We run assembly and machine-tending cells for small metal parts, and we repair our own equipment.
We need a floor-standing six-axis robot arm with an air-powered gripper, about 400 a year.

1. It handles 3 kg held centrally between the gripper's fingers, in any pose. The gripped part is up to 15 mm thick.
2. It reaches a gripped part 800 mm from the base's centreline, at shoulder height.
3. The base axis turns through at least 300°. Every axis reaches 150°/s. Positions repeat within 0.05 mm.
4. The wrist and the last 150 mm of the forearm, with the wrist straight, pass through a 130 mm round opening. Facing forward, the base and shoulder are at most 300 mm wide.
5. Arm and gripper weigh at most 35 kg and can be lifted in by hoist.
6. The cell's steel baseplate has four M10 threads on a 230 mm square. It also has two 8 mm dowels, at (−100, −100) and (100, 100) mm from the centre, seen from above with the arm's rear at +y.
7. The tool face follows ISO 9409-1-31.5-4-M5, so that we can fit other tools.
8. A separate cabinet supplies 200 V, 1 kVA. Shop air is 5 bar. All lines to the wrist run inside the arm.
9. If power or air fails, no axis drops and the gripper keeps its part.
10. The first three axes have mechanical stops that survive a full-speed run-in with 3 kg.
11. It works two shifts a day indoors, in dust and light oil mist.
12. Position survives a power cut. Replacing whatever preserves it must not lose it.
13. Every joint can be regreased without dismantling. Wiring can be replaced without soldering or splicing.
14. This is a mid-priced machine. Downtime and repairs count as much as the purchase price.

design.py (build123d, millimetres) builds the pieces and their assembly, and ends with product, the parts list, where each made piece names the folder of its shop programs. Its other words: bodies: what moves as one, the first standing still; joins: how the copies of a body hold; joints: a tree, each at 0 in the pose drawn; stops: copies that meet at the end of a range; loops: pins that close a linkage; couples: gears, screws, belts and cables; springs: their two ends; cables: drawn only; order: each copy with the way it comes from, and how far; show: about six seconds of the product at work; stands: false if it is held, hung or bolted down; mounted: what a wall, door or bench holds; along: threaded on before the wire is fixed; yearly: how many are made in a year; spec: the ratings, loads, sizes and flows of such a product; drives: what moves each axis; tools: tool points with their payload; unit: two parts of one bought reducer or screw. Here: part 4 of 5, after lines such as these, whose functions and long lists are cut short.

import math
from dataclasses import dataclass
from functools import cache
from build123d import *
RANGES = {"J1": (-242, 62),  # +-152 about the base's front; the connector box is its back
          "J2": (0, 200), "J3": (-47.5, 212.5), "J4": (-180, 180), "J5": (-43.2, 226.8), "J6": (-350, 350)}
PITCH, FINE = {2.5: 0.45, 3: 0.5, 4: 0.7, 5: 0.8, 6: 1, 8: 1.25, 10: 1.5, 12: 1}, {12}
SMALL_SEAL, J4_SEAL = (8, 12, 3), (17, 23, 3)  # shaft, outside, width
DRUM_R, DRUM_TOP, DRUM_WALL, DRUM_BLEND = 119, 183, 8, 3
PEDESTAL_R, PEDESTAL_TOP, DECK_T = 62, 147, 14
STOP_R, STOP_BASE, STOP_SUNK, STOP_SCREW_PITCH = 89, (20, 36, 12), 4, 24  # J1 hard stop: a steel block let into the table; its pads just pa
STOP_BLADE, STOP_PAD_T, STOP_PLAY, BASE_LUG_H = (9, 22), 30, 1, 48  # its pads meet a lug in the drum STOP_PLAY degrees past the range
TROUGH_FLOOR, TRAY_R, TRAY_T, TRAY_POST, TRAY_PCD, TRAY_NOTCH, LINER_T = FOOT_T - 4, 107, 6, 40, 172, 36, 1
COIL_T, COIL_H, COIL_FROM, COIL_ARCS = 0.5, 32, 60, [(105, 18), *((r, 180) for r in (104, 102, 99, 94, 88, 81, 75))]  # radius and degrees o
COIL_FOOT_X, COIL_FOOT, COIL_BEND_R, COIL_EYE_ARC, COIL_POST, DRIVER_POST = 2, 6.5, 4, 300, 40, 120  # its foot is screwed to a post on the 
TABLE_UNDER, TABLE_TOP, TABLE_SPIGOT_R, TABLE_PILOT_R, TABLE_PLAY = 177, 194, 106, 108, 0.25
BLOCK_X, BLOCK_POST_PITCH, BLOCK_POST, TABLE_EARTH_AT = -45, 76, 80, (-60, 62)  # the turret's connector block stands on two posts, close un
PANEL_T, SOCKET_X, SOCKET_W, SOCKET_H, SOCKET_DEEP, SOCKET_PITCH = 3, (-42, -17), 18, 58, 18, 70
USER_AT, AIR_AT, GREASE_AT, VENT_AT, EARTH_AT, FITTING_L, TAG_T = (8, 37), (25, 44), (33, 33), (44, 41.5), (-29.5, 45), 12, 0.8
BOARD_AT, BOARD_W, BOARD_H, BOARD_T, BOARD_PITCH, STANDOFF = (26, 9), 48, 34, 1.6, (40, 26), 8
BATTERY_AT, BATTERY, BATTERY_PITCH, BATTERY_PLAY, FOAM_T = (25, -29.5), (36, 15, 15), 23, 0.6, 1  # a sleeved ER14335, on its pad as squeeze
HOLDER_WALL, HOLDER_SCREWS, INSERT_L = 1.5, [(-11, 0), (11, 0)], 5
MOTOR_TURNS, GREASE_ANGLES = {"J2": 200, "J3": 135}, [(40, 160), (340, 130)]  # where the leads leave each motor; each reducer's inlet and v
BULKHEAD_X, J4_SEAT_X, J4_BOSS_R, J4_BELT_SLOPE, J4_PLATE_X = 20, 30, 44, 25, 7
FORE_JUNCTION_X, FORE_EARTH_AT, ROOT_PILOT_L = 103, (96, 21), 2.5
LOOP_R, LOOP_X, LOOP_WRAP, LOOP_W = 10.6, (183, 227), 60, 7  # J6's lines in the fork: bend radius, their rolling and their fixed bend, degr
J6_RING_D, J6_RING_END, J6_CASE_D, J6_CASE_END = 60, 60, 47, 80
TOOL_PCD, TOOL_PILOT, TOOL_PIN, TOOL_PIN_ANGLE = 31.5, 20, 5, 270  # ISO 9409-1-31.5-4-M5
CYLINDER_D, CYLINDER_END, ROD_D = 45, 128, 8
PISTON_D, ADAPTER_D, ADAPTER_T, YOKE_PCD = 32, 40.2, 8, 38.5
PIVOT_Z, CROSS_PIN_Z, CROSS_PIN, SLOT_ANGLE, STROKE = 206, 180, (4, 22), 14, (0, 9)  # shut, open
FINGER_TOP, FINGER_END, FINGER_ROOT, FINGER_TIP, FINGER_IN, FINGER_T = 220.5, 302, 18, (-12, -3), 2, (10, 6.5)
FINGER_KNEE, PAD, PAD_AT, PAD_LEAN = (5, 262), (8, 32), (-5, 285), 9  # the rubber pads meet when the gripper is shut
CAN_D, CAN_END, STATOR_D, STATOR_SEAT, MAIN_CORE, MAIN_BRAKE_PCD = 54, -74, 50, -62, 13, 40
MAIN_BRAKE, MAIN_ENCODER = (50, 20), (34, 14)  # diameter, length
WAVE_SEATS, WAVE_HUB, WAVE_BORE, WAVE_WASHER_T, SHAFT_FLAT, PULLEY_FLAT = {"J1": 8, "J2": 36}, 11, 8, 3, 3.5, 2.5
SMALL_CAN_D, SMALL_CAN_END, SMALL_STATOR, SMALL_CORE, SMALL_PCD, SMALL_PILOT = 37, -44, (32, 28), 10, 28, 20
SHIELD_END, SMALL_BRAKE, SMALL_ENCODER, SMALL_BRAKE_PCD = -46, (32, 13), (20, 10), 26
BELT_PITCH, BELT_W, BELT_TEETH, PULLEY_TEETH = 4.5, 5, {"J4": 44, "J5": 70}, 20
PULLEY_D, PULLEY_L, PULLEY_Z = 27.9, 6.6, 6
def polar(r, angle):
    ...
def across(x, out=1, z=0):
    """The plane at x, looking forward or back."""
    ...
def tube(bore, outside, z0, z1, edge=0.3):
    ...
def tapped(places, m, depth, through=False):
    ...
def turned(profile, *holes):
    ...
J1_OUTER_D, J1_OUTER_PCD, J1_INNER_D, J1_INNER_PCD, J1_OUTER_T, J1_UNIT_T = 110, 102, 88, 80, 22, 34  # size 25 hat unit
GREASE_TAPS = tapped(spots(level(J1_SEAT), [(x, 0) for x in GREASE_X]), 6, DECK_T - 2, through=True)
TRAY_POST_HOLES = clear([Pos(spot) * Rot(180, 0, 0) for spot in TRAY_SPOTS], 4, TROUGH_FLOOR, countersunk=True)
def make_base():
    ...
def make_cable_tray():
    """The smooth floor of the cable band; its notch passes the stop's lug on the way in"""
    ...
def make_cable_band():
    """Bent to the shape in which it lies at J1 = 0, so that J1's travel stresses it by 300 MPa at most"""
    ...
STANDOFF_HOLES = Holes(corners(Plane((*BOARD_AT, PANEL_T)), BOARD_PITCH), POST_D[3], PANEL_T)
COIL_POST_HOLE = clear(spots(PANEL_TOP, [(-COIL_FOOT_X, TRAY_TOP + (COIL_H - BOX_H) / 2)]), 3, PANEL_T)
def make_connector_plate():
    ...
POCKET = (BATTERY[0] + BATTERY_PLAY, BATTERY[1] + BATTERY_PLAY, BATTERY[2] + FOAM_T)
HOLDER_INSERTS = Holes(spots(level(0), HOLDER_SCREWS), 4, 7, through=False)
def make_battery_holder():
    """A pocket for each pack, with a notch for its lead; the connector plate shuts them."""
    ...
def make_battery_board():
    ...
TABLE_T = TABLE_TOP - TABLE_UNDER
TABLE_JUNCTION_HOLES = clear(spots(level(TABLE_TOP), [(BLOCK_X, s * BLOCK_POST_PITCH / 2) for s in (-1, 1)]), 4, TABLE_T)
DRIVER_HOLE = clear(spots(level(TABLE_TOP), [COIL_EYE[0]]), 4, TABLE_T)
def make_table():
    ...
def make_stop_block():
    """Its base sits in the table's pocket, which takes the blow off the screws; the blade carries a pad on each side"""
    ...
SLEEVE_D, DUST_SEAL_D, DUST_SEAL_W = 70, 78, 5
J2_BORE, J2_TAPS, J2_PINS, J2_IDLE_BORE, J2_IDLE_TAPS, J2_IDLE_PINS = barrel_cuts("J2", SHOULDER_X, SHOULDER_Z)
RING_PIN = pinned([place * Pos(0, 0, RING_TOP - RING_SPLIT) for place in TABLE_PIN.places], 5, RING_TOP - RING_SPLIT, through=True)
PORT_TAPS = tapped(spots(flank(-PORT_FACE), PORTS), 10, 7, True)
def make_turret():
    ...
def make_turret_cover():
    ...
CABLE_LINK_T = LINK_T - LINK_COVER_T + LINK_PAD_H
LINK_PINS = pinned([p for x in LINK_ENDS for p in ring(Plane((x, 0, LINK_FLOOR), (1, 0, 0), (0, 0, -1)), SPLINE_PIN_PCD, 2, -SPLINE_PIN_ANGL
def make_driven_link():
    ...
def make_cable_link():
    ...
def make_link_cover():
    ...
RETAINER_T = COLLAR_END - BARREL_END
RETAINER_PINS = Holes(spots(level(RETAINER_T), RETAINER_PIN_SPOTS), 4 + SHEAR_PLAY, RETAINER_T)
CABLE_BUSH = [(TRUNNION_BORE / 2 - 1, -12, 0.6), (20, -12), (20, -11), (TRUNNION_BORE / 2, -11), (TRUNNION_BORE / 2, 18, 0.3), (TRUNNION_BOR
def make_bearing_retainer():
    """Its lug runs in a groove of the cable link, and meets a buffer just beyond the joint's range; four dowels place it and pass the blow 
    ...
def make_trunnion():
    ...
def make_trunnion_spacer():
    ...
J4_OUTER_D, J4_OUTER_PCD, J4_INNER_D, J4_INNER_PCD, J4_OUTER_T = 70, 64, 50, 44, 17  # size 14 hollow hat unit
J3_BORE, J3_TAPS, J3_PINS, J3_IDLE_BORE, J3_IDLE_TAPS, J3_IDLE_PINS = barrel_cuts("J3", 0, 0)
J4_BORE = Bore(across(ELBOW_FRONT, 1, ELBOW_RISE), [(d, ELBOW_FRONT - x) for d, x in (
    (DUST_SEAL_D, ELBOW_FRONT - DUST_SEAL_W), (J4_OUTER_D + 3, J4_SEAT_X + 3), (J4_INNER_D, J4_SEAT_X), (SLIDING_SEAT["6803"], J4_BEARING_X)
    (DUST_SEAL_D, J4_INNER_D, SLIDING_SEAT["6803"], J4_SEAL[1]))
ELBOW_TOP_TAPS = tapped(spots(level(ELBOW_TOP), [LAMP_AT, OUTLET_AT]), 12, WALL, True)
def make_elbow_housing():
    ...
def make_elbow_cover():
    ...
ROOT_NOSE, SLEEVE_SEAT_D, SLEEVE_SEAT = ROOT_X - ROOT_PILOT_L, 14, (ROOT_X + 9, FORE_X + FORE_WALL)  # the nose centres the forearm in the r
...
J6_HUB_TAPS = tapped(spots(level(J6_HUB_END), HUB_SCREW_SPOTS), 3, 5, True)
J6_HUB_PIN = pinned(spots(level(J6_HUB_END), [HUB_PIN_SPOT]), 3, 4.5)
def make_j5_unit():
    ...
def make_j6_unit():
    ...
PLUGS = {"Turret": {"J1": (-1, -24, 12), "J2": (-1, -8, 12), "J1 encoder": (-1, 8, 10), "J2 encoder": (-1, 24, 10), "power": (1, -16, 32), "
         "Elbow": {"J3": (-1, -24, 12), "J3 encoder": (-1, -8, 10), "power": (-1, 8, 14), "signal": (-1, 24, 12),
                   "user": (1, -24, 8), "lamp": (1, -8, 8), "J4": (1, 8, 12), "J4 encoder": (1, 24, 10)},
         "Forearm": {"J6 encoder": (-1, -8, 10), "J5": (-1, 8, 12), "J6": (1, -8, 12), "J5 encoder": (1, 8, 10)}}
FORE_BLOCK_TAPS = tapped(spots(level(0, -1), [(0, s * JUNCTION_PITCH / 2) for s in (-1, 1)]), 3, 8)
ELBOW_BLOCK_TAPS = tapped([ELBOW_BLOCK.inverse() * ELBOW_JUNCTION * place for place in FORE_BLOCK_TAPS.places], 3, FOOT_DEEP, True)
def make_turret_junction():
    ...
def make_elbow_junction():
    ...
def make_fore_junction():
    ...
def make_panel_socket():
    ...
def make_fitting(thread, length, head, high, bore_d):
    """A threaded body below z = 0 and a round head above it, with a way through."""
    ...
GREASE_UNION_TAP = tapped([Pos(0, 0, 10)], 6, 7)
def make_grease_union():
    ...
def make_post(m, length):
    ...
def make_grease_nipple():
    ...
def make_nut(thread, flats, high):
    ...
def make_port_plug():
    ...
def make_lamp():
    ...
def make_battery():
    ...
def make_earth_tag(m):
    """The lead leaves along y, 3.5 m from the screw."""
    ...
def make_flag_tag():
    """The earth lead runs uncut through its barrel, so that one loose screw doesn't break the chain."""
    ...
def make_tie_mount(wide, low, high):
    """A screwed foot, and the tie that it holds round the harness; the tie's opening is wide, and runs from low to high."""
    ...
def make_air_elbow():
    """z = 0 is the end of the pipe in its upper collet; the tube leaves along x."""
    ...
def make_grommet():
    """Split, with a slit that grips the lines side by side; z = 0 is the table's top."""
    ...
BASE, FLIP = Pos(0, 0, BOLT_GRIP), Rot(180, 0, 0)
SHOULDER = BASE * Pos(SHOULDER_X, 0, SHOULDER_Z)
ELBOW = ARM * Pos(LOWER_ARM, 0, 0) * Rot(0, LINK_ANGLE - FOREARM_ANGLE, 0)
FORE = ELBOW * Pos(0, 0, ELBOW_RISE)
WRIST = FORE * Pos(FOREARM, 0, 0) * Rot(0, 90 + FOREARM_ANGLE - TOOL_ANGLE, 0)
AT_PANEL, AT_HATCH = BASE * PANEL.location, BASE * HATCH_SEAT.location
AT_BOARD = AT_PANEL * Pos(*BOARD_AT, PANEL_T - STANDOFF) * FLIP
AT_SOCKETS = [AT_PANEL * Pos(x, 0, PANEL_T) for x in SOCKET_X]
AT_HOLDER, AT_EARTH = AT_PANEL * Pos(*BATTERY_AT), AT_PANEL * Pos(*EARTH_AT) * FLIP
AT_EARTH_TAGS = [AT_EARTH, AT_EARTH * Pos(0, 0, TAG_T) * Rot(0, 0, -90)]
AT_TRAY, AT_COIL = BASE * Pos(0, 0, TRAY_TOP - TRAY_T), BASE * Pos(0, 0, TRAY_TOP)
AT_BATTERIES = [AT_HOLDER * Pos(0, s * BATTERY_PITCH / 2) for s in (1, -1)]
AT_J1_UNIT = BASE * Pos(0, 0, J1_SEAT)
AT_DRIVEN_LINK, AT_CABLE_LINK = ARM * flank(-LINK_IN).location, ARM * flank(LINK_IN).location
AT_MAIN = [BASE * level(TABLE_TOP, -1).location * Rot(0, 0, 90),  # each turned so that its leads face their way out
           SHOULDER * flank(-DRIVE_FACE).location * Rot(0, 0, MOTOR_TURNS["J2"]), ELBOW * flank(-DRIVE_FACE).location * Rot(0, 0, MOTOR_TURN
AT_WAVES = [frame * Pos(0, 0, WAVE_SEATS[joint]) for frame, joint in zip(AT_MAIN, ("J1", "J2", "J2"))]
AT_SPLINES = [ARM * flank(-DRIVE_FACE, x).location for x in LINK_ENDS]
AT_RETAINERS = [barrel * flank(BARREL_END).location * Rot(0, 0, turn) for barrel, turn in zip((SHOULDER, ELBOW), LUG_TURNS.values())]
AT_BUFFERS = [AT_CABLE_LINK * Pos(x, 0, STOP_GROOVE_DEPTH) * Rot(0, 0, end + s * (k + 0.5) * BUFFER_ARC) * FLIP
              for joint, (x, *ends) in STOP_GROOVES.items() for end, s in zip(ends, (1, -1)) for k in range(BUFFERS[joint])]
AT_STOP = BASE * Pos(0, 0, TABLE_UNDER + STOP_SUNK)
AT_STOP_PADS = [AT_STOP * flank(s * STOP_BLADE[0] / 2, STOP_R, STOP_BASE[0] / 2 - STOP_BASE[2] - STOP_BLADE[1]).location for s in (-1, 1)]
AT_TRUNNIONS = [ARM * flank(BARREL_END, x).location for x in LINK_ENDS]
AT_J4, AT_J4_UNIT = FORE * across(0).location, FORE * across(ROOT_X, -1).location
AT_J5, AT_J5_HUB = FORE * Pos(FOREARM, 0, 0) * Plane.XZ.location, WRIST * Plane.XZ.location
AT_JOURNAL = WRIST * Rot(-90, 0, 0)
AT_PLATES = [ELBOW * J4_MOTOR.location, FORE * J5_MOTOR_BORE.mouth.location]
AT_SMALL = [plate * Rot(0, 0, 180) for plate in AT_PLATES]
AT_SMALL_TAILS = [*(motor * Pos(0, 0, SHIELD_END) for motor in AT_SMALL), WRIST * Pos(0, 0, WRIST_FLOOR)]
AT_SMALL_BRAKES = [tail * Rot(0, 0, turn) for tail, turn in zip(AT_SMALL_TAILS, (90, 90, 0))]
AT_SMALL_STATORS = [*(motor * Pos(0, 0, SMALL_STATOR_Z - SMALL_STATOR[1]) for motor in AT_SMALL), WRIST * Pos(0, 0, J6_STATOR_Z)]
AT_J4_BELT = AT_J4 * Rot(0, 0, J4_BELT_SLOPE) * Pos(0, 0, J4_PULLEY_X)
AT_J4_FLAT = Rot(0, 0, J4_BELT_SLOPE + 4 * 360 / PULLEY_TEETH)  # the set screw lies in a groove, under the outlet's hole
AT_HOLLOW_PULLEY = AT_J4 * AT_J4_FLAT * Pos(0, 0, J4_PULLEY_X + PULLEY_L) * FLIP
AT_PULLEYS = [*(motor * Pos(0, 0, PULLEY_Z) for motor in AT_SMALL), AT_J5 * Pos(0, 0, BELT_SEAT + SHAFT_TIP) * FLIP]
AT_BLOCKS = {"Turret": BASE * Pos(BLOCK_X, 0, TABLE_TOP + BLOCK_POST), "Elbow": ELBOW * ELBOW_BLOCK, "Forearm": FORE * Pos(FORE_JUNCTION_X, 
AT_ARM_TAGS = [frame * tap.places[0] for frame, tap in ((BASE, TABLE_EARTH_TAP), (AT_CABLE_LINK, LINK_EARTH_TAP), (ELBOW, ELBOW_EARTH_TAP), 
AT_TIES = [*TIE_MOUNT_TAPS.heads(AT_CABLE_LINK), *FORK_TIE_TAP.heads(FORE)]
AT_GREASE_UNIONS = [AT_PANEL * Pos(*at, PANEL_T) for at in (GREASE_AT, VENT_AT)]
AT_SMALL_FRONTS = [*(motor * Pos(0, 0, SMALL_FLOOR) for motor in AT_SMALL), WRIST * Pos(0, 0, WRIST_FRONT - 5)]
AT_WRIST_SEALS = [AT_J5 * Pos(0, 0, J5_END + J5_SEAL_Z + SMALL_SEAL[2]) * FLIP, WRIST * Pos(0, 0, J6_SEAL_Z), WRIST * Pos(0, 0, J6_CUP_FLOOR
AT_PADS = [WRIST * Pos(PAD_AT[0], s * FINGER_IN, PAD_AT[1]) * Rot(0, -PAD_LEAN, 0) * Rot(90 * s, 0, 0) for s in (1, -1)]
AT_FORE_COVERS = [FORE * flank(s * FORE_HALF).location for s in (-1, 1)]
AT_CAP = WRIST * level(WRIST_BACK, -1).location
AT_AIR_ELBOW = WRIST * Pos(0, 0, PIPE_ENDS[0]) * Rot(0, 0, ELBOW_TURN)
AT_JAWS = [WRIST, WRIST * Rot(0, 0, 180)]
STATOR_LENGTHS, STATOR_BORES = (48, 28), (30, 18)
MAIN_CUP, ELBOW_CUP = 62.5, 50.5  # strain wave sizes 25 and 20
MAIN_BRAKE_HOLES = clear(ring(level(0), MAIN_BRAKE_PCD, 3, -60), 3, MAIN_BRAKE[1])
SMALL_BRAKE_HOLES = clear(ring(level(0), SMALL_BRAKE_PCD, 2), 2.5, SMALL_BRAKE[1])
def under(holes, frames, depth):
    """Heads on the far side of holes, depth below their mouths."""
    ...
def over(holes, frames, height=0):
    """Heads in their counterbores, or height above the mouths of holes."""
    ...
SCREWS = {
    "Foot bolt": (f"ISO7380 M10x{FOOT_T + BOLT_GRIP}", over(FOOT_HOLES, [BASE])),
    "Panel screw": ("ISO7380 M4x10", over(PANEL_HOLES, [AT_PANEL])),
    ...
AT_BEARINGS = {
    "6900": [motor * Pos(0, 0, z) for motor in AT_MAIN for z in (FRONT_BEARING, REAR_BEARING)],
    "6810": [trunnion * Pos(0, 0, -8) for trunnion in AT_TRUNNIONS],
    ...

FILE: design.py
DOWELS = {  # diameter, length, places of the lower ends, and the pieces in which they are fast
    "Hub pin": (6, 16, over(HUB_PINS, AT_MAIN[1:], -8), ["Motor flange-2", "Motor flange-3"]),
    "Motor pin": (5, 24, over(CAN_PINS, AT_MAIN[1:], -14), ["Turret-1", "Elbow housing-1"]),
    "Link pin": (5, 12, over(LINK_PINS, [AT_DRIVEN_LINK], -4), ["Driven link-1"]),
    "Retainer pin": (4, 12, over(RETAINER_PINS, AT_RETAINERS, -RETAINER_T - 6), ["Turret-1", "Elbow housing-1"]),
    "Ring pin": (5, 10, over(RING_PIN, [BASE], -10), ["Table-1"]),
    "Flange pin": (3, 8, over(J6_HUB_PIN, [WRIST], -4), ["Tool flange-1"]),
    "Tool pin": (TOOL_PIN, 10, over(FLANGE_PIN, [WRIST], -5), ["Tool adapter-1"]),
    "Yoke pin": (4, 8, over(YOKE_PINS, [WRIST], -8), ["Yoke-1"]),
    "Prong pin": (3, 8, over(PRONG_PINS, [WRIST], -8), ["Yoke-1"]),
    "Cross pin": (*CROSS_PIN, [WRIST * across(-CROSS_PIN[1] / 2, 1, CROSS_PIN_Z).location], ["Piston-1"]),
    "Pivot pin": (4, 36, [WRIST * across(-18, 1, PIVOT_Z).location], ["Gripper body-1"]),
}


def dowels(name):
    d, length, places, _ = DOWELS[name]
    return each(places, make_dowel(d, length))


def screws(name):
    kind, places = SCREWS[name]
    return [place * make_screw(kind) for place in places]


def rings(number, which):
    return [place * make_bearing(number)[which] for place in AT_BEARINGS[number]]


def each(places, piece, z=0):
    return [place * Pos(0, 0, z) * piece for place in places]


if __name__ == "__main__":
    j1_unit = make_hat_unit(MAIN_CUP, J1_OUTER_D, J1_OUTER_T, J1_INNER_D, J1_UNIT_T, 1.2, (94, CUP_SEAL_D), J1_OUTER_HOLES, J1_SPLINE_TAPS)
    j2_unit, j3_unit = make_cup_unit(MAIN_CUP, GREASE_ANGLES[0]), make_cup_unit(ELBOW_CUP, GREASE_ANGLES[1])
    j4_unit = make_hat_unit(J4_CUP, J4_OUTER_D, J4_OUTER_T, J4_INNER_D, J4_UNIT_T, ROOT_PILOT_L + 0.5, (55.5, 0), J4_OUTER_HOLES, J4_SPLINE_TAPS)
    j5_unit, j6_unit = make_j5_unit(), make_j6_unit()
    main_wave, elbow_wave = (make_wave_generator(cup, WAVE_BORE, 20, (0, WAVE_HUB), (7.5, 17), True) for cup in (MAIN_CUP, ELBOW_CUP))
    main_brake, main_encoder = make_brake(*MAIN_BRAKE, MAIN_BRAKE_HOLES, "6900"), make_encoder(MAIN_BRAKE[0], *MAIN_ENCODER, MAIN_BRAKE_HOLES)
    small_brake, small_encoder = make_brake(*SMALL_BRAKE, SMALL_BRAKE_HOLES, "688"), make_encoder(SMALL_BRAKE[0], *SMALL_ENCODER, SMALL_BRAKE_HOLES)
    assembly = Compound(children=[
        BASE * make_base(),  # Base-1
        AT_PANEL * make_connector_plate(),  # Connector plate-1
        AT_SOCKETS[0] * make_panel_socket(),  # Power socket-1
        AT_SOCKETS[1] * make_panel_socket(),  # Signal socket-1
        *each([AT_PANEL * Pos(*USER_AT, PANEL_T), *over(ELBOW_TOP_TAPS, [ELBOW])[1:]], make_fitting(12, FITTING_L, 18, 3, 7)),  # User socket
        AT_PANEL * Pos(*USER_AT, -3) * make_nut(12, 15, 3),  # Socket nut-1
        AT_PANEL * Pos(*AIR_AT, PANEL_T) * make_fitting(8, FITTING_L, 12, 10, 3),  # Bulkhead union-1
        *each(AT_GREASE_UNIONS, make_grease_union()),  # Grease union
        over(GREASE_UNION_TAP, AT_GREASE_UNIONS)[0] * make_grease_nipple(),  # Grease nipple-1
        over(GREASE_UNION_TAP, AT_GREASE_UNIONS)[1] * make_screw("ISO7380 M6x6"),  # Vent plug-1
        *each([AT_PANEL * Pos(*at) for at in (AIR_AT, GREASE_AT, VENT_AT)], make_nut(8, 10, 3), -3),  # Union nut
        *each(under(STANDOFF_HOLES, [AT_PANEL], 0), make_post(3, STANDOFF)),  # Standoff
        *each(AT_EARTH_TAGS, make_earth_tag(4)),  # Earth tag
        *each(AT_ARM_TAGS, make_flag_tag()),  # Arm earth tag
        AT_PANEL * Pos(*EARTH_AT, PANEL_T) * make_nut(4, 7, 3.2),  # Earth nut-1
        AT_BOARD * make_battery_board(),  # Battery board-1
        *each(AT_BATTERIES, make_battery()),  # Battery pack
        *each(AT_BATTERIES, make_block(BATTERY[0] - 4, BATTERY[1] - 4, FOAM_T), -POCKET[2]),  # Battery pad
        AT_HOLDER * make_battery_holder(),  # Battery holder-1
        *each(over(HOLDER_INSERTS, [AT_HOLDER]), turned(tube(3, 4, -INSERT_L, 0, 0.1))),  # Insert
        *each(under(GREASE_TAPS, [BASE], DECK_T - 2), make_fitting(6, 6, 10, 8, 2.5)),  # Grease fitting
        *each(under(TRAY_POST_HOLES, [BASE], TROUGH_FLOOR), make_post(4, TRAY_POST)),  # Tray post
        AT_TRAY * make_cable_tray(),  # Cable tray-1
        AT_COIL * turned(tube(2 * PEDESTAL_R, 2 * (PEDESTAL_R + LINER_T), -TRAY_T / 2, COIL_H + 5, 0.1)),  # Pedestal liner-1
        AT_COIL * make_cable_band(),  # Cable band-1
        under(COIL_POST_HOLE, [AT_PANEL], PANEL_T)[0] * make_post(3, COIL_POST),  # Band post-1
        under(DRIVER_HOLE, [BASE], TABLE_T)[0] * make_post(4, DRIVER_POST),  # Driver post-1
        BASE * Pos(0, 0, DRUM_TOP - 5) * make_lip_seal(2 * TABLE_SPIGOT_R, 224, 5),  # Table seal-1
        AT_J1_UNIT * j1_unit[0],  # J1 flexspline-1
        AT_J1_UNIT * j1_unit[1],  # J1 circular spline-1
        AT_WAVES[0] * main_wave,  # J1 wave generator-1
        AT_J1_UNIT * Pos(0, 0, 0.575) * make_o_ring(92.5, 1.5),  # J1 O-ring-1
        *each([AT_J1_UNIT * Pos(0, 0, J1_UNIT_T), *(s * Pos(0, 0, CUP_END) for s in AT_SPLINES)], make_o_ring(CUP_SEAL_D - 1.5, 1.5), -0.575),  # Spline O-ring
        BASE * make_table(),  # Table-1
        AT_STOP * make_stop_block(),  # Stop block-1
        *each(AT_STOP_PADS, make_block(STOP_BASE[0], STOP_BASE[0], STOP_PAD_T)),  # Stop bumper
        BASE * Pos(0, 0, TABLE_TOP) * make_grommet(),  # Grommet-1
        *each(over(TABLE_JUNCTION_HOLES, [BASE]), make_post(4, BLOCK_POST)),  # Block post
        AT_BLOCKS["Turret"] * make_turret_junction(),  # Turret connector block-1
        AT_BLOCKS["Elbow"] * make_elbow_junction(),  # Elbow connector block-1
        AT_BLOCKS["Forearm"] * make_fore_junction(),  # Forearm connector block-1
        BASE * make_turret(),  # Turret-1
        AT_HATCH * make_turret_cover(),  # Turret cover-1
        *each(over(PORT_TAPS, [BASE]), make_port_plug()),  # Port plug
        *each(AT_MAIN, make_motor_flange()),  # Motor flange
        *each(AT_MAIN, make_motor_can()),  # Motor can
        AT_MAIN[0] * make_j1_shaft(),  # J1 shaft-1
        *each(AT_MAIN[1:], make_arm_shaft()),  # Arm shaft
        *each(AT_MAIN[:2], make_stator(STATOR_D, STATOR_BORES[0], STATOR_LENGTHS[0]), STATOR_SEAT),  # Main stator
        *each(AT_MAIN[:2], turned(tube(MAIN_CORE + 0.04, STATOR_BORES[0] - 0.8, 3, STATOR_LENGTHS[0] - 3)), STATOR_SEAT),  # Main rotor
        *each(AT_MAIN[2:], make_stator(STATOR_D, STATOR_BORES[0], STATOR_LENGTHS[1]), STATOR_SEAT),  # Elbow stator
        *each(AT_MAIN[2:], turned(tube(MAIN_CORE + 0.04, STATOR_BORES[0] - 0.8, 3, STATOR_LENGTHS[1] - 3)), STATOR_SEAT),  # Elbow rotor
        *each(AT_MAIN, make_lip_seal(10, 18, 4), -1),  # Shaft seal
        *each(AT_MAIN, make_wave_spring("6900"), FRONT_BEARING + 6),  # Main wave spring
        *each(AT_MAIN, make_circlip(10), REAR_BEARING),  # Main circlip
        *each(AT_MAIN, main_brake[0], CAN_END),  # Main brake
        *each(AT_MAIN, main_brake[1], CAN_END),  # Main brake disc
        *each(AT_MAIN, main_encoder[0], MAIN_ENCODER_Z),  # Main encoder
        *each(AT_MAIN, main_encoder[1], MAIN_ENCODER_Z),  # Main code disc
        *each(AT_WAVES, make_wave_washer(), WAVE_HUB),  # Wave washer
        AT_MAIN[1] * j2_unit[0],  # J2 flexspline-1
        AT_SPLINES[0] * j2_unit[1],  # J2 circular spline-1
        AT_WAVES[1] * main_wave,  # J2 wave generator-1
        AT_MAIN[2] * j3_unit[0],  # J3 flexspline-1
        AT_SPLINES[1] * j3_unit[1],  # J3 circular spline-1
        AT_WAVES[2] * elbow_wave,  # J3 wave generator-1
        *each([BASE * J2_BORE.mouth.location, ELBOW * J3_BORE.mouth.location, ELBOW * J4_BORE.mouth.location], make_lip_seal(SLEEVE_D, DUST_SEAL_D, DUST_SEAL_W), -DUST_SEAL_W),  # Dust seal
        AT_DRIVEN_LINK * make_driven_link(),  # Driven link-1
        AT_CABLE_LINK * make_cable_link(),  # Cable link-1
        AT_CABLE_LINK * Pos(0, 0, CABLE_LINK_T) * make_link_cover(),  # Link cover-1
        *each(AT_RETAINERS, make_bearing_retainer()),  # Bearing retainer
        *each(AT_BUFFERS, make_stop_buffer()),  # Stop buffer
        *each(AT_TIES[:2], make_tie_mount(21, 2.3, 9.7)),  # Tie mount
        AT_TIES[2] * make_tie_mount(LOOP_W + 0.4, 2.8, 8.4),  # Fork tie mount-1
        *each(AT_TRUNNIONS, make_trunnion()),  # Trunnion
        *each(AT_TRUNNIONS, turned(CABLE_BUSH)),  # Cable bush
        *each(AT_TRUNNIONS, make_trunnion_spacer()),  # Trunnion spacer
        ELBOW * make_elbow_housing(),  # Elbow housing-1
        ELBOW * make_elbow_cover(),  # Elbow cover-1
        over(ELBOW_TOP_TAPS, [ELBOW])[0] * make_lamp(),  # Servo lamp-1
        AT_J4_UNIT * j4_unit[0],  # J4 flexspline-1
        AT_J4_UNIT * j4_unit[1],  # J4 circular spline-1
        AT_J4 * Pos(0, 0, J4_WAVE_X) * make_wave_generator(J4_CUP, 19.04, 22, (0, 6), (0, 6)),  # J4 wave generator-1
        AT_J4_UNIT * Pos(0, 0, 0.575) * make_o_ring(54, 1.5),  # J4 O-ring-1
        AT_J4 * AT_J4_FLAT * make_j4_shaft(),  # J4 shaft-1
        *each([AT_J4 * Pos(0, 0, BULKHEAD_X), AT_J4 * Pos(0, 0, SLEEVE_SEAT[0]) * FLIP], make_lip_seal(*J4_SEAL)),  # J4 seal
        AT_J4 * make_cable_sleeve(),  # Cable sleeve-1
        AT_HOLLOW_PULLEY * make_hollow_pulley(),  # Hollow pulley-1
        *each(AT_PULLEYS, make_pulley()),  # Pulley
        AT_J4_BELT * Pos(0, 0, (PULLEY_L - BELT_W) / 2) * make_belt("J4"),  # J4 belt-1
        AT_PLATES[1] * Pos(0, 0, PULLEY_Z + (PULLEY_L - BELT_W) / 2) * make_belt("J5"),  # J5 belt-1
        AT_PLATES[0] * make_j4_motor_plate(),  # J4 motor plate-1
        AT_PLATES[1] * make_j5_motor_plate(),  # J5 motor plate-1
        *each(AT_SMALL, make_small_can()),  # Small can
        *each(AT_SMALL, make_end_shield()),  # End shield
        *each(AT_SMALL, make_small_shaft()),  # Small shaft
        *each([*AT_SMALL_FRONTS, AT_BEARINGS["688"][-1]], make_wave_spring("688"), 5),  # Small wave spring
        AT_BEARINGS["6803"][1] * Pos(0, 0, 5) * make_wave_spring("6803"),  # J4 wave spring-1
        WRIST * Pos(0, 0, J6_BEARING_Z) * make_circlip(8),  # J6 circlip-1
        *each(AT_WRIST_SEALS, make_lip_seal(*SMALL_SEAL)),  # Wrist seal
        *each(AT_SMALL_STATORS, make_stator(SMALL_STATOR[0], STATOR_BORES[1], SMALL_STATOR[1])),  # Small stator
        *each(AT_SMALL_STATORS, turned(tube(SMALL_CORE + 0.04, STATOR_BORES[1] - 0.6, 3, SMALL_STATOR[1] - 3))),  # Small rotor
        *each(AT_SMALL_BRAKES, small_brake[0]),  # Small brake
        *each(AT_SMALL_TAILS, small_brake[1]),  # Small brake disc
        *each(AT_SMALL_BRAKES, small_encoder[0], -SMALL_BRAKE[1]),  # Small encoder
        *each(AT_SMALL_TAILS, small_encoder[1], -SMALL_BRAKE[1]),  # Small code disc
        FORE * make_forearm(),  # Forearm-1
        *each(AT_FORE_COVERS, make_forearm_cover()),  # Forearm cover
        AT_J5_HUB * j5_unit[0],  # J5 flexspline-1
        AT_J5 * j5_unit[1],  # J5 circular spline-1
        AT_J5 * Pos(0, 0, J5_WAVE_Z) * make_wave_generator(J5_CUP, 8.04, 13, (-2, 4), (0, J5_WAVE_T)),  # J5 wave generator-1
        AT_J5 * make_j5_shaft(),  # J5 shaft-1
        AT_J5 * Pos(0, 0, J5_END) * make_grease_cover(),  # Grease cover-1
        WRIST * make_wrist_body(),  # Wrist body-1
        AT_CAP * make_wrist_cap(),  # Wrist cap-1
        AT_JOURNAL * make_wrist_journal(),  # Wrist journal-1
        AT_JOURNAL * make_cable_drum(),  # Cable drum-1
        WRIST * make_wrist_ring(),  # Wrist ring-1
        WRIST * make_j6_shaft(),  # J6 shaft-1
        WRIST * j6_unit[0],  # J6 flexspline-1
        WRIST * j6_unit[1],  # J6 circular spline-1
        WRIST * Pos(0, 0, J6_WAVE_Z) * make_wave_generator(J6_CUP, 8.04, 14, (0, J6_WAVE_T), (0, J6_WAVE_T)),  # J6 wave generator-1
        WRIST * make_tool_flange(),  # Tool flange-1
        WRIST * make_tool_adapter(),  # Tool adapter-1

        WRIST * Pos(0, 0, ADAPTER_END - AIR_RING_ROOM / 2) * make_o_ring(*AIR_RING),  # Adapter O-ring-1
        WRIST * make_cylinder(),  # Cylinder-1
        over(ADAPTER_PORT, [WRIST])[0] * make_fitting(5, 5, 9, 7, PIPE_D),  # Air swivel-1
        WRIST * turned(tube(PIPE_BORE, PIPE_D, *PIPE_ENDS, 0.1)),  # Air pipe-1
        WRIST * turned(tube(PIPE_D, 8.8, BUSH_Z - 3, BUSH_Z)),  # Pipe bush-1
        AT_AIR_ELBOW * make_air_elbow(),  # Air elbow-1
        WRIST * make_piston(),  # Piston-1
        WRIST * Pos(0, 0, SEAL_Z) * make_o_ring(28.5, 2),  # Piston seal-1
        WRIST * Pos(0, 0, BAND_Z) * turned(tube(PISTON_GROOVES[0][0], PISTON_D - RUN, 0.05 - WEAR_BAND[0] / 2, WEAR_BAND[0] / 2 - 0.05, 0.1)),  # Wear band-1
        WRIST * Pos(0, 0, YOKE_END) * turned(tube(ROD_D, ROD_BUSH[0], -ROD_BUSH[1], 0, 0.2)),  # Rod bush-1
        WRIST * Pos(0, 0, PISTON_TOP + PISTON_T) * make_spring(),  # Return spring-1
        WRIST * Pos(0, 0, PISTON_TOP + PISTON_T) * make_inner_spring(),  # Inner spring-1
        WRIST * make_yoke(),  # Yoke-1
        WRIST * make_gripper_body(),  # Gripper body-1
        *each(AT_JAWS, make_jaw()),  # Jaw
        WRIST * make_left_finger(),  # Left finger-1
        WRIST * make_right_finger(),  # Right finger-1
        *each(AT_PADS, make_block(*PAD, FINGER_IN)),  # Finger pad
        *dowels("Hub pin"),  # Hub pin
        *dowels("Motor pin"),  # Motor pin
        *dowels("Link pin"),  # Link pin
        *dowels("Retainer pin"),  # Retainer pin
        *dowels("Ring pin"),  # Ring pin
        *dowels("Flange pin"),  # Flange pin
        *dowels("Tool pin"),  # Tool pin
        *dowels("Yoke pin"),  # Yoke pin
        *dowels("Prong pin"),  # Prong pin
        *dowels("Cross pin"),  # Cross pin
        *dowels("Pivot pin"),  # Pivot pin
        *rings("6900", 0),  # Inner ring 6900
        *rings("6900", 1),  # Outer ring 6900
        *rings("6810", 0),  # Inner ring 6810
        *rings("6810", 1),  # Outer ring 6810
        *rings("688", 0),  # Inner ring 688
        *rings("688", 1),  # Outer ring 688
        *rings("6803", 0),  # Inner ring 6803
        *rings("6803", 1),  # Outer ring 6803
        *rings("686", 0),  # Inner ring 686
        *rings("686", 1),  # Outer ring 686
        *rings("6807", 0),  # Inner ring 6807
        *rings("6807", 1),  # Outer ring 6807
        *screws("Foot bolt"),  # Foot bolt
        *screws("Panel screw"),  # Panel screw
        *screws("Socket screw"),  # Socket screw
        *screws("Board screw"),  # Board screw
        *screws("Earth screw"),  # Earth screw
        *screws("Battery screw"),  # Battery screw
        *screws("Tray post screw"),  # Tray post screw
        *screws("Tray screw"),  # Tray screw
        *screws("Band bolt"),  # Band bolt
        *screws("Band screw"),  # Band screw
        *screws("Driver screw"),  # Driver screw
        *screws("J1 unit screw"),  # J1 unit screw
        *screws("Table screw"),  # Table screw
        *screws("Stop screw"),  # Stop screw
        *screws("Eye plug"),  # Eye plug
        *screws("Grease plug"),  # Grease plug
        *screws("Ring screw"),  # Ring screw
        *screws("Hatch screw"),  # Hatch screw
        *screws("Motor screw"),  # Motor screw
        *screws("Tie screw"),  # Tie screw
        *screws("Main brake screw"),  # Main brake screw
        *screws("Wave screw"),  # Wave screw
        *screws("Cup screw"),  # Cup screw
        *screws("Link screw"),  # Link screw
        *screws("Retainer screw"),  # Retainer screw
        *screws("Trunnion screw"),  # Trunnion screw
        *screws("Link cover screw"),  # Link cover screw
        *screws("Tie mount screw"),  # Tie mount screw
        *screws("Arm earth screw"),  # Arm earth screw
        *screws("Table junction screw"),  # Table junction screw
        *screws("Post screw"),  # Post screw
        *screws("Junction screw"),  # Junction screw
        *screws("Elbow cover screw"),  # Elbow cover screw
        *screws("J4 unit screw"),  # J4 unit screw
        *screws("Forearm screw"),  # Forearm screw
        *screws("J4 plate screw"),  # J4 plate screw
        *screws("J5 plate screw"),  # J5 plate screw
        *screws("Small motor screw"),  # Small motor screw
        *screws("Small brake screw"),  # Small brake screw
        *screws("Set screw"),  # Set screw
        *screws("Hollow pulley screw"),  # Hollow pulley screw
        *screws("Journal screw"),  # Journal screw
        *screws("J5 unit screw"),  # J5 unit screw
        *screws("J5 cup screw"),  # J5 cup screw
        *screws("Forearm cover screw"),  # Forearm cover screw
        *screws("Cap screw"),  # Cap screw
        *screws("Wrist ring screw"),  # Wrist ring screw
        *screws("J6 unit screw"),  # J6 unit screw
        *screws("Flange screw"),  # Flange screw
        *screws("Gripper bolt"),  # Gripper bolt
        *screws("Skirt screw"),  # Skirt screw
        *screws("Yoke screw"),  # Yoke screw
        *screws("Finger screw"),  # Finger screw
    ])


# ================================================================== the product
def point(frame, x=0, y=0, z=0):
    return [round(v, 3) for v in (frame * Pos(x, y, z)).position]


def heading(frame, x=0, y=0, z=1):
    return [round(v, 6) for v in ((frame * Pos(x, y, z)).position - frame.position).normalized()]


def nth(name, k, count=1):
    """The k-th set of count copies, from 0."""
    return [f"{name}-{k * count + i + 1}" for i in range(count)]


def ones(*names, k=0):
    return [f"{name}-{k + 1}" for name in names]


def every(*names):
    return [copy for name in names for copy in nth(name, 0, len(SCREWS[name][1]))]


def all_pins(*names):
    return [copy for name in names for copy in nth(name, 0, len(DOWELS[name][2]))]


def bearing(number, k):
    return ones(f"Inner ring {number}", f"Outer ring {number}", k=k)


def made(material, finish, *names):
    return {name: {"folder": name.lower().replace(" ", "_"), "material": material, "finish": finish} for name in names}


def bought(what, finish, grams, holes=None, male=None, material=None):
    piece = {"bought": what, "finish": finish, "grams": grams, "material": material or finish.split()[-1]}
    if holes:
        piece["threads"] = [{"male": False, "d": holes.thread, "pitch": PITCH[holes.thread], "from": point(p), "to": point(p, z=-holes.thread_depth)} for p in holes.places]
    if male:
        piece["threads"] = [*piece.get("threads", []), {"male": True, "d": male[0], "pitch": PITCH[male[0]], "from": [0, 0, 0], "to": [0, 0, -male[1]]}]
    return piece


def reducer(joint, what, grams, taps=(None, None), finish="steel"):
    parts = zip(("flexspline", "circular spline", "wave generator"), grams, (*taps, None), ("steel", finish, "steel"))
    return {f"{joint} {part}": bought(f"strain wave reducer {what}, catalogue gear set in a housing made to order, with crossed roller bearing", look, g, holes, material="steel") for part, g, holes, look in parts}


WHITE, CAST, BAR, STEEL = "#e4e4e1 paint", "aluminium A356", "aluminium 6061-T6", "alloy steel 42CrMo4"
RATIOS = {"J1": 120, "J2": 161, "J3": 121, "J4": -100, "J5": -100, "J6": -50}
PIECES = {
    # The foundry delivers the castings heat-treated to T6, which is no step of their own
    **made(CAST, WHITE, "Base", "Turret", "Driven link", "Cable link", "Elbow housing", "Elbow cover", "Forearm"),
    **made(BAR, WHITE, "Table", "Forearm cover", "Wrist body", "Wrist cap", "Wrist ring", "Yoke", "Gripper body", "Left finger", "Right finger"),
    **made("steel C45", WHITE, "Bearing retainer"),
    **made("aluminium 5052-H32", WHITE, "Turret cover", "Link cover"),
    **made(BAR, "aluminium", "Motor flange", "Motor can", "Small can", "End shield", "Trunnion spacer", "Pulley", "Hollow pulley", "Grease cover", "Cable sleeve", "Tool adapter"),
    **made(BAR, "chrome", "Cylinder"),
    **made(STEEL, "steel", "J1 shaft", "Arm shaft", "Small shaft", "J4 shaft", "J5 shaft", "J6 shaft"),
    **made(STEEL, "blackened steel", "Jaw", "Stop block"),
    **made("steel C45", "blackened steel", "Trunnion", "Wrist journal", "Wave washer"),
    **made("stainless steel 303", "stainless steel", "Tool flange", "Piston"),
    **made("steel DC01", "zinc steel", "Connector plate", "J4 motor plate", "J5 motor plate"),
    **made("PA12", "black plastic", "Battery holder", "Cable drum"),
    **made("acetal (POM)", "white plastic", "Cable tray"),
    **made("stainless spring steel 301", "stainless steel", "Cable band"),
    **made("spring steel", "steel", "Return spring", "Inner spring"),
    **made("FR4", "green plastic", "Battery board"),
    # J1 to J3 have a grease inlet and a vent each; J4 to J6 are sealed, and packed when they are fitted
    **reducer("J1", "size 25, hat type, 120:1", (720, 560, 130), (None, J1_SPLINE_TAPS)),
    **reducer("J2", "size 25, cup type, 160:1", (330, 560, 130), (None, SPLINE_TAPS)),
    **reducer("J3", "size 20, cup type, 120:1", (280, 560, 80), (None, SPLINE_TAPS)),
    **reducer("J4", "size 14, high-torque hollow hat type, 100:1, 10 N m", (200, 150, 30), (None, J4_SPLINE_TAPS)),
    **reducer("J5", "size 17, flat cup type, 100:1, 16 N m", (45, 75, 45)),
    **reducer("J6", "size 11, cup type, 50:1, 3.5 N m", (55, 150, 15), (J6_HUB_TAPS, J6_CASE_TAPS), "brass"),
    **{f"{size} {part}": bought(f"frameless servo motor {what}", finish, g) for size, what, grams in (
        ("Main", "50 x 48, 200 V 200 W, 0.64 N m", (380, 170)), ("Elbow", "50 x 28, 200 V 100 W, 0.32 N m", (220, 90)), ("Small", "32 x 28, 200 V 50 W, 0.16 N m", (100, 26)))
       for part, finish, g in zip(("stator", "rotor"), ("copper", "steel"), grams)},
    **{f"{size} {part}": bought(what, finish, grams) for size, torque, mass in (("Main", 0.8, 230), ("Small", 0.2, 60)) for part, what, finish, grams in (
        ("brake", f"spring-applied brake 24 V 6 W, {torque} N m", "blackened steel", mass), ("brake disc", f"spring-applied brake 24 V 6 W, {torque} N m", "steel", mass / 15),
        ("encoder", f"absolute encoder 16 bit 5 V, {size.lower()} frame", "aluminium", mass / 8), ("code disc", f"absolute encoder 16 bit 5 V, {size.lower()} frame", "aluminium", 3))},
    **{f"{side} ring {number}": {"bought": f"BEARING {number}"} for number in ("686", "688", "6900", "6803") for side in ("Inner", "Outer")},
    **{f"{side} ring {number}": bought(f"sealed ball bearing {number}-2RS", "steel", grams) for number, grams in (("6807", 14), ("6810", 26)) for side in ("Inner", "Outer")},
    **{f"{joint} belt": bought(f"toothed belt 50 S4.5M {teeth * BELT_PITCH:.0f}", "black rubber", teeth / 20) for joint, teeth in BELT_TEETH.items()},
    "Table seal": bought("lip seal 212 x 224 x 5, NBR, cut to order", "black rubber", 14),
    "Dust seal": bought("lip seal 70 x 78 x 5, NBR", "black rubber", 5),
    "Shaft seal": bought("lip seal 10 x 18 x 4, FKM", "black rubber", 1),
    "J4 seal": bought("lip seal 17 x 23 x 3, FKM", "black rubber", 1), "Wrist seal": bought("lip seal 8 x 12 x 3, FKM", "black rubber", 0.4),
    "Main wave spring": bought("wave spring washer for a 22 mm bearing, free height 1.6, 40 N at 0.8", "steel", 0.3, material="spring steel"),
    "Small wave spring": bought("wave spring washer for a 16 mm bearing, free height 1.5, 20 N at 0.8", "steel", 0.15, material="spring steel"),
    "J4 wave spring": bought("wave spring washer for a 26 mm bearing, free height 1.7, 40 N at 0.8", "steel", 0.4, material="spring steel"),
    "Main circlip": bought("circlip DIN 471 10 x 1", "blackened steel", 0.3, material="spring steel"),
    "J6 circlip": bought("circlip DIN 471 8 x 0.8", "blackened steel", 0.2, material="spring steel"),
    "J1 O-ring": {"bought": "ORING 92.5x1.5"}, "Spline O-ring": {"bought": "ORING 66x1.5"}, "J4 O-ring": {"bought": "ORING 54x1.5"},
    "Piston seal": {"bought": "ORING 28.5x2"}, "Adapter O-ring": {"bought": "ORING 6x1.5"},
    "Stop bumper": bought("urethane pad 20 x 20 x 30, 90 Shore A", "black rubber", 14.4),
    "Stop buffer": bought("urethane tube 82 x 58, 55 Shore D, cut to a ring of 18 and into twelve", "black rubber", 4.5),
    "Wear band": bought("split piston guide ring 32 x 2.5 x 1.55, bronze-filled PTFE", "brown plastic", 1, material="PTFE") | {"flexible": True},
    "Rod bush": bought("steel-backed PTFE plain bush ISO 3547 8 x 10 x 6", "bronze", 1.2, material="phosphor bronze"),
    "Pedestal liner": bought("polyamide slide strip 40 x 1, cut to 390", "white plastic", 18, material="PA6") | {"flexible": True},
    "Finger pad": bought("NBR strip 8 x 2, 60 Shore A, cut to 32", "#d8d8d4 rubber", 0.7),
    "Battery pad": bought("self-adhesive foam strip 11 x 1.5, cut to 32", "black foam", 0.1),
    "Grommet": bought("split oblong grommet 38 x 11 for a flat cable 30 x 3", "black rubber", 7),
    "Cable bush": bought("flanged polyamide cable bush 30 x 32 x 30", "black plastic", 4),
    "Power socket": bought("36-pole panel socket 250 V 10 A, keyed, with cable clamp", "grey plastic", 70),
    "Signal socket": bought("36-pole panel socket 30 V, keyed, with cable clamp", "grey plastic", 70),
    "User socket": bought("round panel socket M12x1, 24 V", "nickel brass", 14, male=(12, 12)),
    "Socket nut": bought("panel nut M12x1", "nickel brass", 2, tapped([Pos(0, 0, 3)], 12, 3)),
    "Bulkhead union": bought("push-in bulkhead union M8", "nickel brass", 10, male=(8, 12)),
    "Union nut": bought("panel nut M8", "nickel brass", 1, tapped([Pos(0, 0, 3)], 8, 3)),
    "Grease union": bought("bulkhead compression union M8 for 4 mm tube, with an M6 port", "brass", 10, GREASE_UNION_TAP, male=(8, 12)),
    "Grease nipple": bought("grease nipple DIN 71412 A M6, with its ball check", "zinc steel", 3, male=(6, 5.5)),
    "Grease fitting": bought("compression fitting M6 for 4 mm tube", "brass", 5, male=(6, 6)),
    "Air swivel": bought("rotary air gland M5 for a 3 mm pipe, with a lip seal and no collet", "brass", 4, male=(5, 5)),
    "Port plug": bought("flanged screw plug M10", WHITE, 11, male=(10, 7), material="steel"),
    "Vent plug": {"bought": "ISO7380 M6x6"},
    "Servo lamp": bought("LED dome lamp M12x1, 24 V 0.5 W", "#e0a020 plastic", 6, male=(12, 12)),
    **{f"{place} connector block": bought(f"modular connector frame with {len(PLUGS[place])} crimp sockets and their keyed, latching plugs that clamp their leads, 250 V 8 A",
                                          "grey plastic", grams, taps) for place, grams, taps in (("Turret", 45, None), ("Elbow", 50, ELBOW_BLOCK_TAPS), ("Forearm", 30, FORE_BLOCK_TAPS))},
    "Battery pack": bought("lithium battery pack ER14335 3.6 V, with lead and plug", "blue plastic", 14),
    "Standoff": {"bought": f"STANDOFF M3x{STANDOFF}"}, "Band post": {"bought": f"STANDOFF M3x{COIL_POST}"}, "Insert": {"bought": f"INSERT M3x{INSERT_L}"},
    **{f"{name} post": {"bought": f"STANDOFF M4x{length}"} for name, length in (("Block", BLOCK_POST), ("Tray", TRAY_POST), ("Driver", DRIVER_POST))},
    "Earth tag": bought("crimp ring terminal M4", "tinned copper", 1), "Earth nut": {"bought": "ISO4032 M4"},
    "Arm earth tag": bought("crimp flag terminal M3 for 1.5 mm2, toothed", "tinned copper", 0.5),
    **{name: bought("screw-on cable tie mount M3, with its tie", "black plastic", 1) for name in ("Tie mount", "Fork tie mount")},
    "Air elbow": bought("push-in elbow for 3 mm tube", "nickel brass", 2),
    "Air pipe": bought("stainless tube 3 x 0.5", "stainless steel", 4, material="stainless steel 304"),
    "Pipe bush": bought("grommet 8.8 x 3", "black rubber", 0.2),
    **{name: {"bought": f"ISO2338 {d}x{length}"} for name, (d, length, *_) in DOWELS.items()},
    **{name: bought(f"hardened and ground dowel ISO 8734 A {d} x {length}, 60 HRC", "steel", length / 10, material="bearing steel 100Cr6")
       for name, (d, length, *_) in DOWELS.items() if name in ("Cross pin", "Pivot pin")},
    **{name: {"bought": kind} for name, (kind, _) in SCREWS.items()},
}
PIECES["Cable band"]["flexible"] = True
for name in ("Foot bolt", "Ring screw", "Forearm cover screw", "Junction screw", "Link cover screw", "Hatch screw"):
    PIECES[name]["finish"] = "stainless steel"
for name in ("Link screw", "Eye plug", "Grease plug", "Skirt screw"):
    PIECES[name]["finish"] = "zinc steel"

MAIN_SHAFTS = ["J1 shaft-1", "Arm shaft-1", "Arm shaft-2"]
MAIN_STATORS, MAIN_ROTORS = ["Main stator-1", "Main stator-2", "Elbow stator-1"], ["Main rotor-1", "Main rotor-2", "Elbow rotor-1"]
SMALL_SHAFTS, SMALL_CASES = ["Small shaft-1", "Small shaft-2", "J6 shaft-1"], ["Small can-1", "Small can-2", "Wrist body-1"]


def main_motor(k):
    return [MAIN_STATORS[k], *ones("Motor flange", "Motor can", "Shaft seal", "Main wave spring", "Main brake", "Main encoder", k=k), *nth("Outer ring 6900", k, 2),
            *nth("Motor screw", k, 8), *nth("Tie screw", k, 2), *nth("Main brake screw", k, 3)]


def main_rotor(k):
    return [MAIN_SHAFTS[k], MAIN_ROTORS[k], f"J{k + 1} wave generator-1", *ones("Main circlip", "Main brake disc", "Main code disc", "Wave washer", "Wave screw", k=k), *nth("Inner ring 6900", k, 2)]


def barrel(k):
    """What is fixed in the barrel of J2 (k = 0) or J3."""
    return [*main_motor(k + 1), f"J{k + 2} flexspline-1", *ones("Dust seal", "Bearing retainer", "Outer ring 6810", k=k), *nth("Cup screw", k, 8), *nth("Retainer screw", k, 6),
            *nth("Hub pin", k, 2), *nth("Motor pin", k, 2), *nth("Retainer pin", k, 4)]


def small_motor(k):
    belted = [*ones("Small can", "End shield", k=k), f"J{k + 4} motor plate-1", *nth("Small motor screw", k, 4), *every(f"J{k + 4} plate screw"), f"J{k + 4} belt-1"] if k < 2 else []
    return [*ones("Small stator", "Small wave spring", "Small brake", "Small encoder", k=k), *nth("Outer ring 688", k, 2), *nth("Small brake screw", k, 2), *belted]


def small_rotor(k):
    output = ones("Pulley", "Set screw", k=k) if k < 2 else ones("J6 wave generator", "J6 circlip")
    return [SMALL_SHAFTS[k], *ones("Small rotor", "Small brake disc", "Small code disc", k=k), *nth("Inner ring 688", k, 2), *output]


BODIES = {
    "base": ["Base-1"],
    "turret": [*ones("Turret", "Table", "Turret cover", "J1 circular spline", "Spline O-ring", "Stop block", "Grommet", "Turret connector block", "Ring pin", "Driver post", "Arm earth tag", "Arm earth screw"),
               *(c for k in (0, 1) for c in ones("Port plug", "Stop bumper", "Block post", k=k)),
               *every("Table screw", "Stop screw", "Eye plug", "Ring screw", "Hatch screw", "Table junction screw", "Post screw", "Driver screw"), *main_motor(0), *barrel(0)],
    "lower arm": [*ones("Driven link", "J2 circular spline", "J3 circular spline"), "Spline O-ring-2", "Spline O-ring-3", *every("Link screw", "Grease plug"), *all_pins("Link pin")],
    "cable link": [*ones("Cable link", "Link cover"), *ones("Arm earth tag", "Arm earth screw", k=1), *nth("Stop buffer", 0, len(AT_BUFFERS)), *every("Trunnion screw", "Link cover screw"),
                   *(c for k in (0, 1) for c in ones("Trunnion", "Cable bush", "Trunnion spacer", "Inner ring 6810", "Tie mount", "Tie mount screw", k=k))],
    "elbow": [*ones("Elbow housing", "Elbow cover", "Servo lamp", "J4 circular spline", "Outer ring 6803", "J4 seal", "Elbow connector block"), "User socket-2", "Dust seal-3",
              *ones("Arm earth tag", "Arm earth screw", k=2), *nth("Junction screw", 0, 2), *every("Elbow cover screw", "J4 unit screw"), *barrel(1), *small_motor(0)],
    "forearm": [*ones("Forearm", "J4 flexspline", "J4 O-ring", "Cable sleeve", "J5 circular spline", "Grease cover", "Wrist seal", "Outer ring 6807", "Forearm connector block", "Fork tie mount"),
                "Outer ring 6803-2", "J4 wave spring-1", "J4 seal-2", "Tie mount screw-3", *ones("Arm earth tag", "Arm earth screw", k=3), *nth("Forearm cover", 0, 2), *nth("Junction screw", 1, 2),
                *every("Forearm screw", "J5 unit screw", "Forearm cover screw"), *small_motor(1)],
    "wrist": [*ones("Wrist body", "Wrist cap", "Wrist journal", "Cable drum", "Wrist ring", "J5 flexspline", "J6 circular spline", "Inner ring 6807", "Outer ring 686", "Air pipe", "Air elbow", "Pipe bush"),
              "Wrist seal-2", "Outer ring 688-7", "Small wave spring-4", *ones("Arm earth tag", "Arm earth screw", k=4),
              *every("J5 cup screw", "Journal screw", "Cap screw", "Wrist ring screw", "J6 unit screw"), *small_motor(2)],
    "flange": [*ones("Tool flange", "J6 flexspline", "Tool adapter", "Adapter O-ring", "Cylinder", "Air swivel", "Return spring", "Inner spring", "Yoke", "Rod bush", "Gripper body"), "Wrist seal-3",
               *all_pins("Flange pin", "Tool pin", "Yoke pin", "Prong pin", "Pivot pin"), *every("Flange screw", "Gripper bolt", "Skirt screw", "Yoke screw")],
    "piston": ones("Piston", "Piston seal", "Wear band", "Cross pin"),
    "left jaw": ["Jaw-1", "Left finger-1", "Finger pad-1", "Finger screw-1"],
    "right jaw": ["Jaw-2", "Right finger-1", "Finger pad-2", "Finger screw-2"],
    **{f"J{k + 1} rotor": main_rotor(k) for k in range(3)},
    **{f"J{k + 4} rotor": small_rotor(k) for k in range(3)},
    "J4 input": [*ones("J4 shaft", "J4 wave generator", "Hollow pulley", "Hollow pulley screw"), *nth("Inner ring 6803", 0, 2)],
    "J5 input": [*ones("J5 shaft", "J5 wave generator"), "Pulley-3", "Set screw-3", "Inner ring 686-1", "Inner ring 688-7"],
}


def seated(number, k, shaft, housing=None):
    """A shaft's seat is k5, a few thousandths over the size that is drawn; without a housing the outer ring slides"""
    inner, outer = bearing(number, k)
    return [[inner, shaft, "press"], *[[outer, housing, "press"]] * bool(housing)]


JOINS = [
    *(join for k, shaft in enumerate(MAIN_SHAFTS) for join in (
        [MAIN_STATORS[k], f"Motor can-{k + 1}", "glue"], [MAIN_ROTORS[k], shaft, "glue"], [f"Shaft seal-{k + 1}", f"Motor flange-{k + 1}", "press"], [f"Main code disc-{k + 1}", shaft, "glue"],
        *seated("6900", 2 * k, shaft), *seated("6900", 2 * k + 1, shaft, f"Motor can-{k + 1}"))),
    *(join for k, (shaft, case, rear) in enumerate(zip(SMALL_SHAFTS, SMALL_CASES, ["End shield-1", "End shield-2", "Wrist body-1"])) for join in (
        [f"Small stator-{k + 1}", case, "glue"], [f"Small rotor-{k + 1}", shaft, "glue"], [f"Small code disc-{k + 1}", shaft, "glue"],
        *seated("688", 2 * k, shaft), *seated("688", 2 * k + 1, shaft, rear))),
    *([f"End shield-{k}", f"Small can-{k}", "glue"] for k in (1, 2)),
    *([f"J{k} wave generator-1", f"J{k} shaft-1", "glue"] for k in (4, 5, 6)),
    *([pad, piece, "glue"] for name, count, pieces in (("Stop bumper", 2, ["Stop block-1"]), ("Stop buffer", len(AT_BUFFERS), ["Cable link-1"]), ("Battery pad", 2, ["Battery holder-1"]),
                                                       ("Finger pad", 1, ones("Left finger", "Right finger"))) for k, piece in enumerate(pieces) for pad in nth(name, k, count)),
    ["Pedestal liner-1", "Base-1", "glue"], ["Cable drum-1", "Wrist journal-1", "glue"],
    *seated("6810", 0, "Trunnion-1", "Turret-1"), *seated("6810", 1, "Trunnion-2", "Elbow housing-1"),
    *seated("6803", 0, "J4 shaft-1"), *seated("6803", 1, "J4 shaft-1"), *seated("686", 0, "J5 shaft-1"), *seated("688", 6, "J5 shaft-1"), *seated("6807", 0, "Wrist journal-1"),
    *([pin, piece, "press"] for name, (*_, places, pieces) in DOWELS.items() for k, piece in enumerate(pieces) for pin in nth(name, k, len(places) // len(pieces))),
    *([a, b, "press"] for a, b in (
        ("Cable sleeve-1", "Forearm-1"), *((pin, "Gripper body-1") for pin in all_pins("Yoke pin", "Prong pin")),
        # Seals, bushes and grommets are sold oversize and are drawn as they sit
        ("Table seal-1", "Base-1"), ("Dust seal-1", "Turret-1"), ("Dust seal-2", "Elbow housing-1"), ("Dust seal-3", "Elbow housing-1"), ("Grommet-1", "Table-1"),
        ("J4 seal-1", "Elbow housing-1"), ("J4 seal-2", "Forearm-1"), *zip(nth("Wrist seal", 0, 3), ones("Grease cover", "Wrist ring", "J6 flexspline")),
        ("Rod bush-1", "Yoke-1"), ("Cable bush-1", "Trunnion-1"), ("Cable bush-2", "Trunnion-2"), ("Pipe bush-1", "Small encoder-3"), ("Air pipe-1", "Pipe bush-1"),
        # The standoffs are clinched, the inserts are melted in, and the elbow grips the pipe with a collet
        *((copy, "Connector plate-1") for copy in nth("Standoff", 0, 4)), ("Insert-1", "Battery holder-1"), ("Insert-2", "Battery holder-1"), ("Air elbow-1", "Air pipe-1"))),
]


JAW_SWING = [round(SLOT_ANGLE - math.degrees(math.asin(polar(PIVOT_Z - CROSS_PIN_Z, SLOT_ANGLE)[1] / (PIVOT_Z - CROSS_PIN_Z - s))), 2) for s in STROKE[::-1]]
RANGES |= {"cable link": RANGES["J2"], "left jaw": JAW_SWING, "right jaw": [-angle for angle in JAW_SWING[::-1]]}


def hinge(name, on, moves, frame, axis=(0, 0, 1), at=(0, 0, 0)):
    return {"name": name, "type": "hinge", "on": on, "moves": moves, "at": point(frame, *at), "axis": heading(frame, *axis),
            **({"range": list(RANGES[name])} if name in RANGES else {})}


ALONG_X, ALONG_Y, AGAINST_Y = (1, 0, 0), (0, 1, 0), (0, -1, 0)
JOINTS = [
    hinge("J1", "base", "turret", AT_J1_UNIT), hinge("J2", "turret", "lower arm", SHOULDER, ALONG_Y), hinge("J3", "lower arm", "elbow", ELBOW, AGAINST_Y),
    hinge("J4", "elbow", "forearm", AT_J4_UNIT, (0, 0, -1)), hinge("J5", "forearm", "wrist", WRIST, AGAINST_Y), hinge("J6", "wrist", "flange", WRIST, at=(0, 0, J6_CASE_END)),
    hinge("cable link", "turret", "cable link", AT_TRUNNIONS[0]),
    hinge("J1 rotor", "turret", "J1 rotor", AT_MAIN[0], (0, 0, -1)), hinge("J2 rotor", "turret", "J2 rotor", AT_MAIN[1], (0, 0, -1)),
    hinge("J3 rotor", "elbow", "J3 rotor", AT_MAIN[2], (0, 0, -1)), hinge("J4 input", "elbow", "J4 input", AT_J4_BELT), hinge("J4 rotor", "elbow", "J4 rotor", AT_SMALL[0]),
    hinge("J5 input", "forearm", "J5 input", AT_J5, at=(0, 0, J5_HUB_FACE)), hinge("J5 rotor", "forearm", "J5 rotor", AT_SMALL[1]), hinge("J6 rotor", "wrist", "J6 rotor", WRIST),
    {"name": "grip", "type": "slide", "on": "flange", "moves": "piston", "at": point(WRIST, z=SEAL_Z), "axis": heading(WRIST), "range": list(STROKE)},
    hinge("left jaw", "flange", "left jaw", WRIST, ALONG_X, (0, 0, PIVOT_Z)), hinge("right jaw", "flange", "right jaw", WRIST, ALONG_X, (0, 0, PIVOT_Z)),
]


def put(copies, frame, way=(0, 0, 1), travel=60):
    return {"put": copies, "from": heading(frame, *way), "travel": travel}


def group(name, first, *steps):
    return {"group": name, "steps": [{"put": first}, *steps]}


def fasten(name, k=0, count=None):
    """Drives one set of screws, each along its own axis."""
    kind, places = SCREWS[name]
    count = count or len(places)
    return put(nth(name, k, count), places[k * count], travel=int(kind.split("x")[1]) + 12)


BACK = (0, 0, -1)


def build_main_motor(k):
    at = AT_MAIN[k]
    return [group(f"rotor {k + 1}", [MAIN_SHAFTS[k]], put([MAIN_ROTORS[k]], at, BACK, 100), put(bearing("6900", 2 * k), at)),
            group(f"motor {k + 1}", ones("Motor can", k=k), put([MAIN_STATORS[k]], at), put([f"@rotor {k + 1}"], at, travel=110), put(ones("Main wave spring", k=k), at),
                  put(ones("Motor flange", k=k), at, travel=70), fasten("Tie screw", k, 2), put(bearing("6900", 2 * k + 1), at, BACK), {"put": ones("Main circlip", k=k), "in_place": "opened"},
                  put(ones("Shaft seal", k=k), at), *[put(nth("Hub pin", k - 1, 2), at)] * (k > 0), put(ones("Main brake", "Main brake disc", k=k), at, BACK),
                  put(ones("Main encoder", "Main code disc", k=k), at, BACK), fasten("Main brake screw", k, 3))]


def fit_wave_generator(k):
    return [put([f"J{k + 1} wave generator-1"], AT_MAIN[k]), put(ones("Wave washer", k=k), AT_MAIN[k]), fasten("Wave screw", k, 1)]


def build_trunnion(k):
    return group(f"trunnion {k + 1}", ones("Trunnion", k=k), put(bearing("6810", k), AT_TRUNNIONS[k]), put(ones("Cable bush", k=k), AT_TRUNNIONS[k], BACK))


def fill_barrel(k):
    drive, idle = AT_MAIN[k + 1], AT_RETAINERS[k]
    return [put(nth("Motor pin", k, 2), drive, travel=70), put([f"@motor {k + 2}"], drive, travel=160), fasten("Motor screw", k + 1, 8), put(ones("Dust seal", k=k), drive),
            put(ones(f"J{k + 2} flexspline", f"J{k + 2} circular spline"), drive), fasten("Cup screw", k, 8), *fit_wave_generator(k + 1), put([f"Spline O-ring-{k + 2}"], drive),
            put([f"@trunnion {k + 1}"], idle), put(nth("Retainer pin", k, 4), idle), put(ones("Bearing retainer", k=k), idle), fasten("Retainer screw", k, 6), put(ones("Trunnion spacer", k=k), idle)]


def fit_brake_and_encoder(k):
    at = AT_SMALL_BRAKES[k]
    return [put(ones("Small brake", "Small brake disc", k=k), at, BACK), put(ones("Small encoder", "Small code disc", k=k), at, BACK), fasten("Small brake screw", k, 2)]


def build_small_motor(k):
    at = AT_SMALL[k]
    return [group(f"rotor {k + 4}", [SMALL_SHAFTS[k]], put(ones("Small rotor", k=k), at, BACK), put(bearing("688", 2 * k), at), put(bearing("688", 2 * k + 1), at, BACK)),
            group(f"motor {k + 4}", ones("Small can", k=k), put(ones("Small stator", k=k), at, BACK), put(ones("Small wave spring", k=k), at, BACK),
                  put([f"@rotor {k + 4}"], at, BACK, 70), put(ones("End shield", k=k), at, BACK), *fit_brake_and_encoder(k), put([f"J{k + 4} motor plate-1"], at), fasten("Small motor screw", k, 4), put(ones("Pulley", k=k), at), fasten("Set screw", k, 1))]


def moves(copies, frame, *legs):
    """Several straight moves, from the copy's place outward."""
    return {"put": copies, "path": [[round(a - b, 3) for a, b in zip(point(frame, *leg), point(frame))] for leg in legs]}


def screwed(copies, frame, name, k=0, count=None, **words):
    return [put(copies, frame, **words), fasten(name, k, count)]


def earthed(k):
    return screwed(ones("Arm earth tag", k=k), AT_ARM_TAGS[k], "Arm earth screw", k, 1, travel=80)
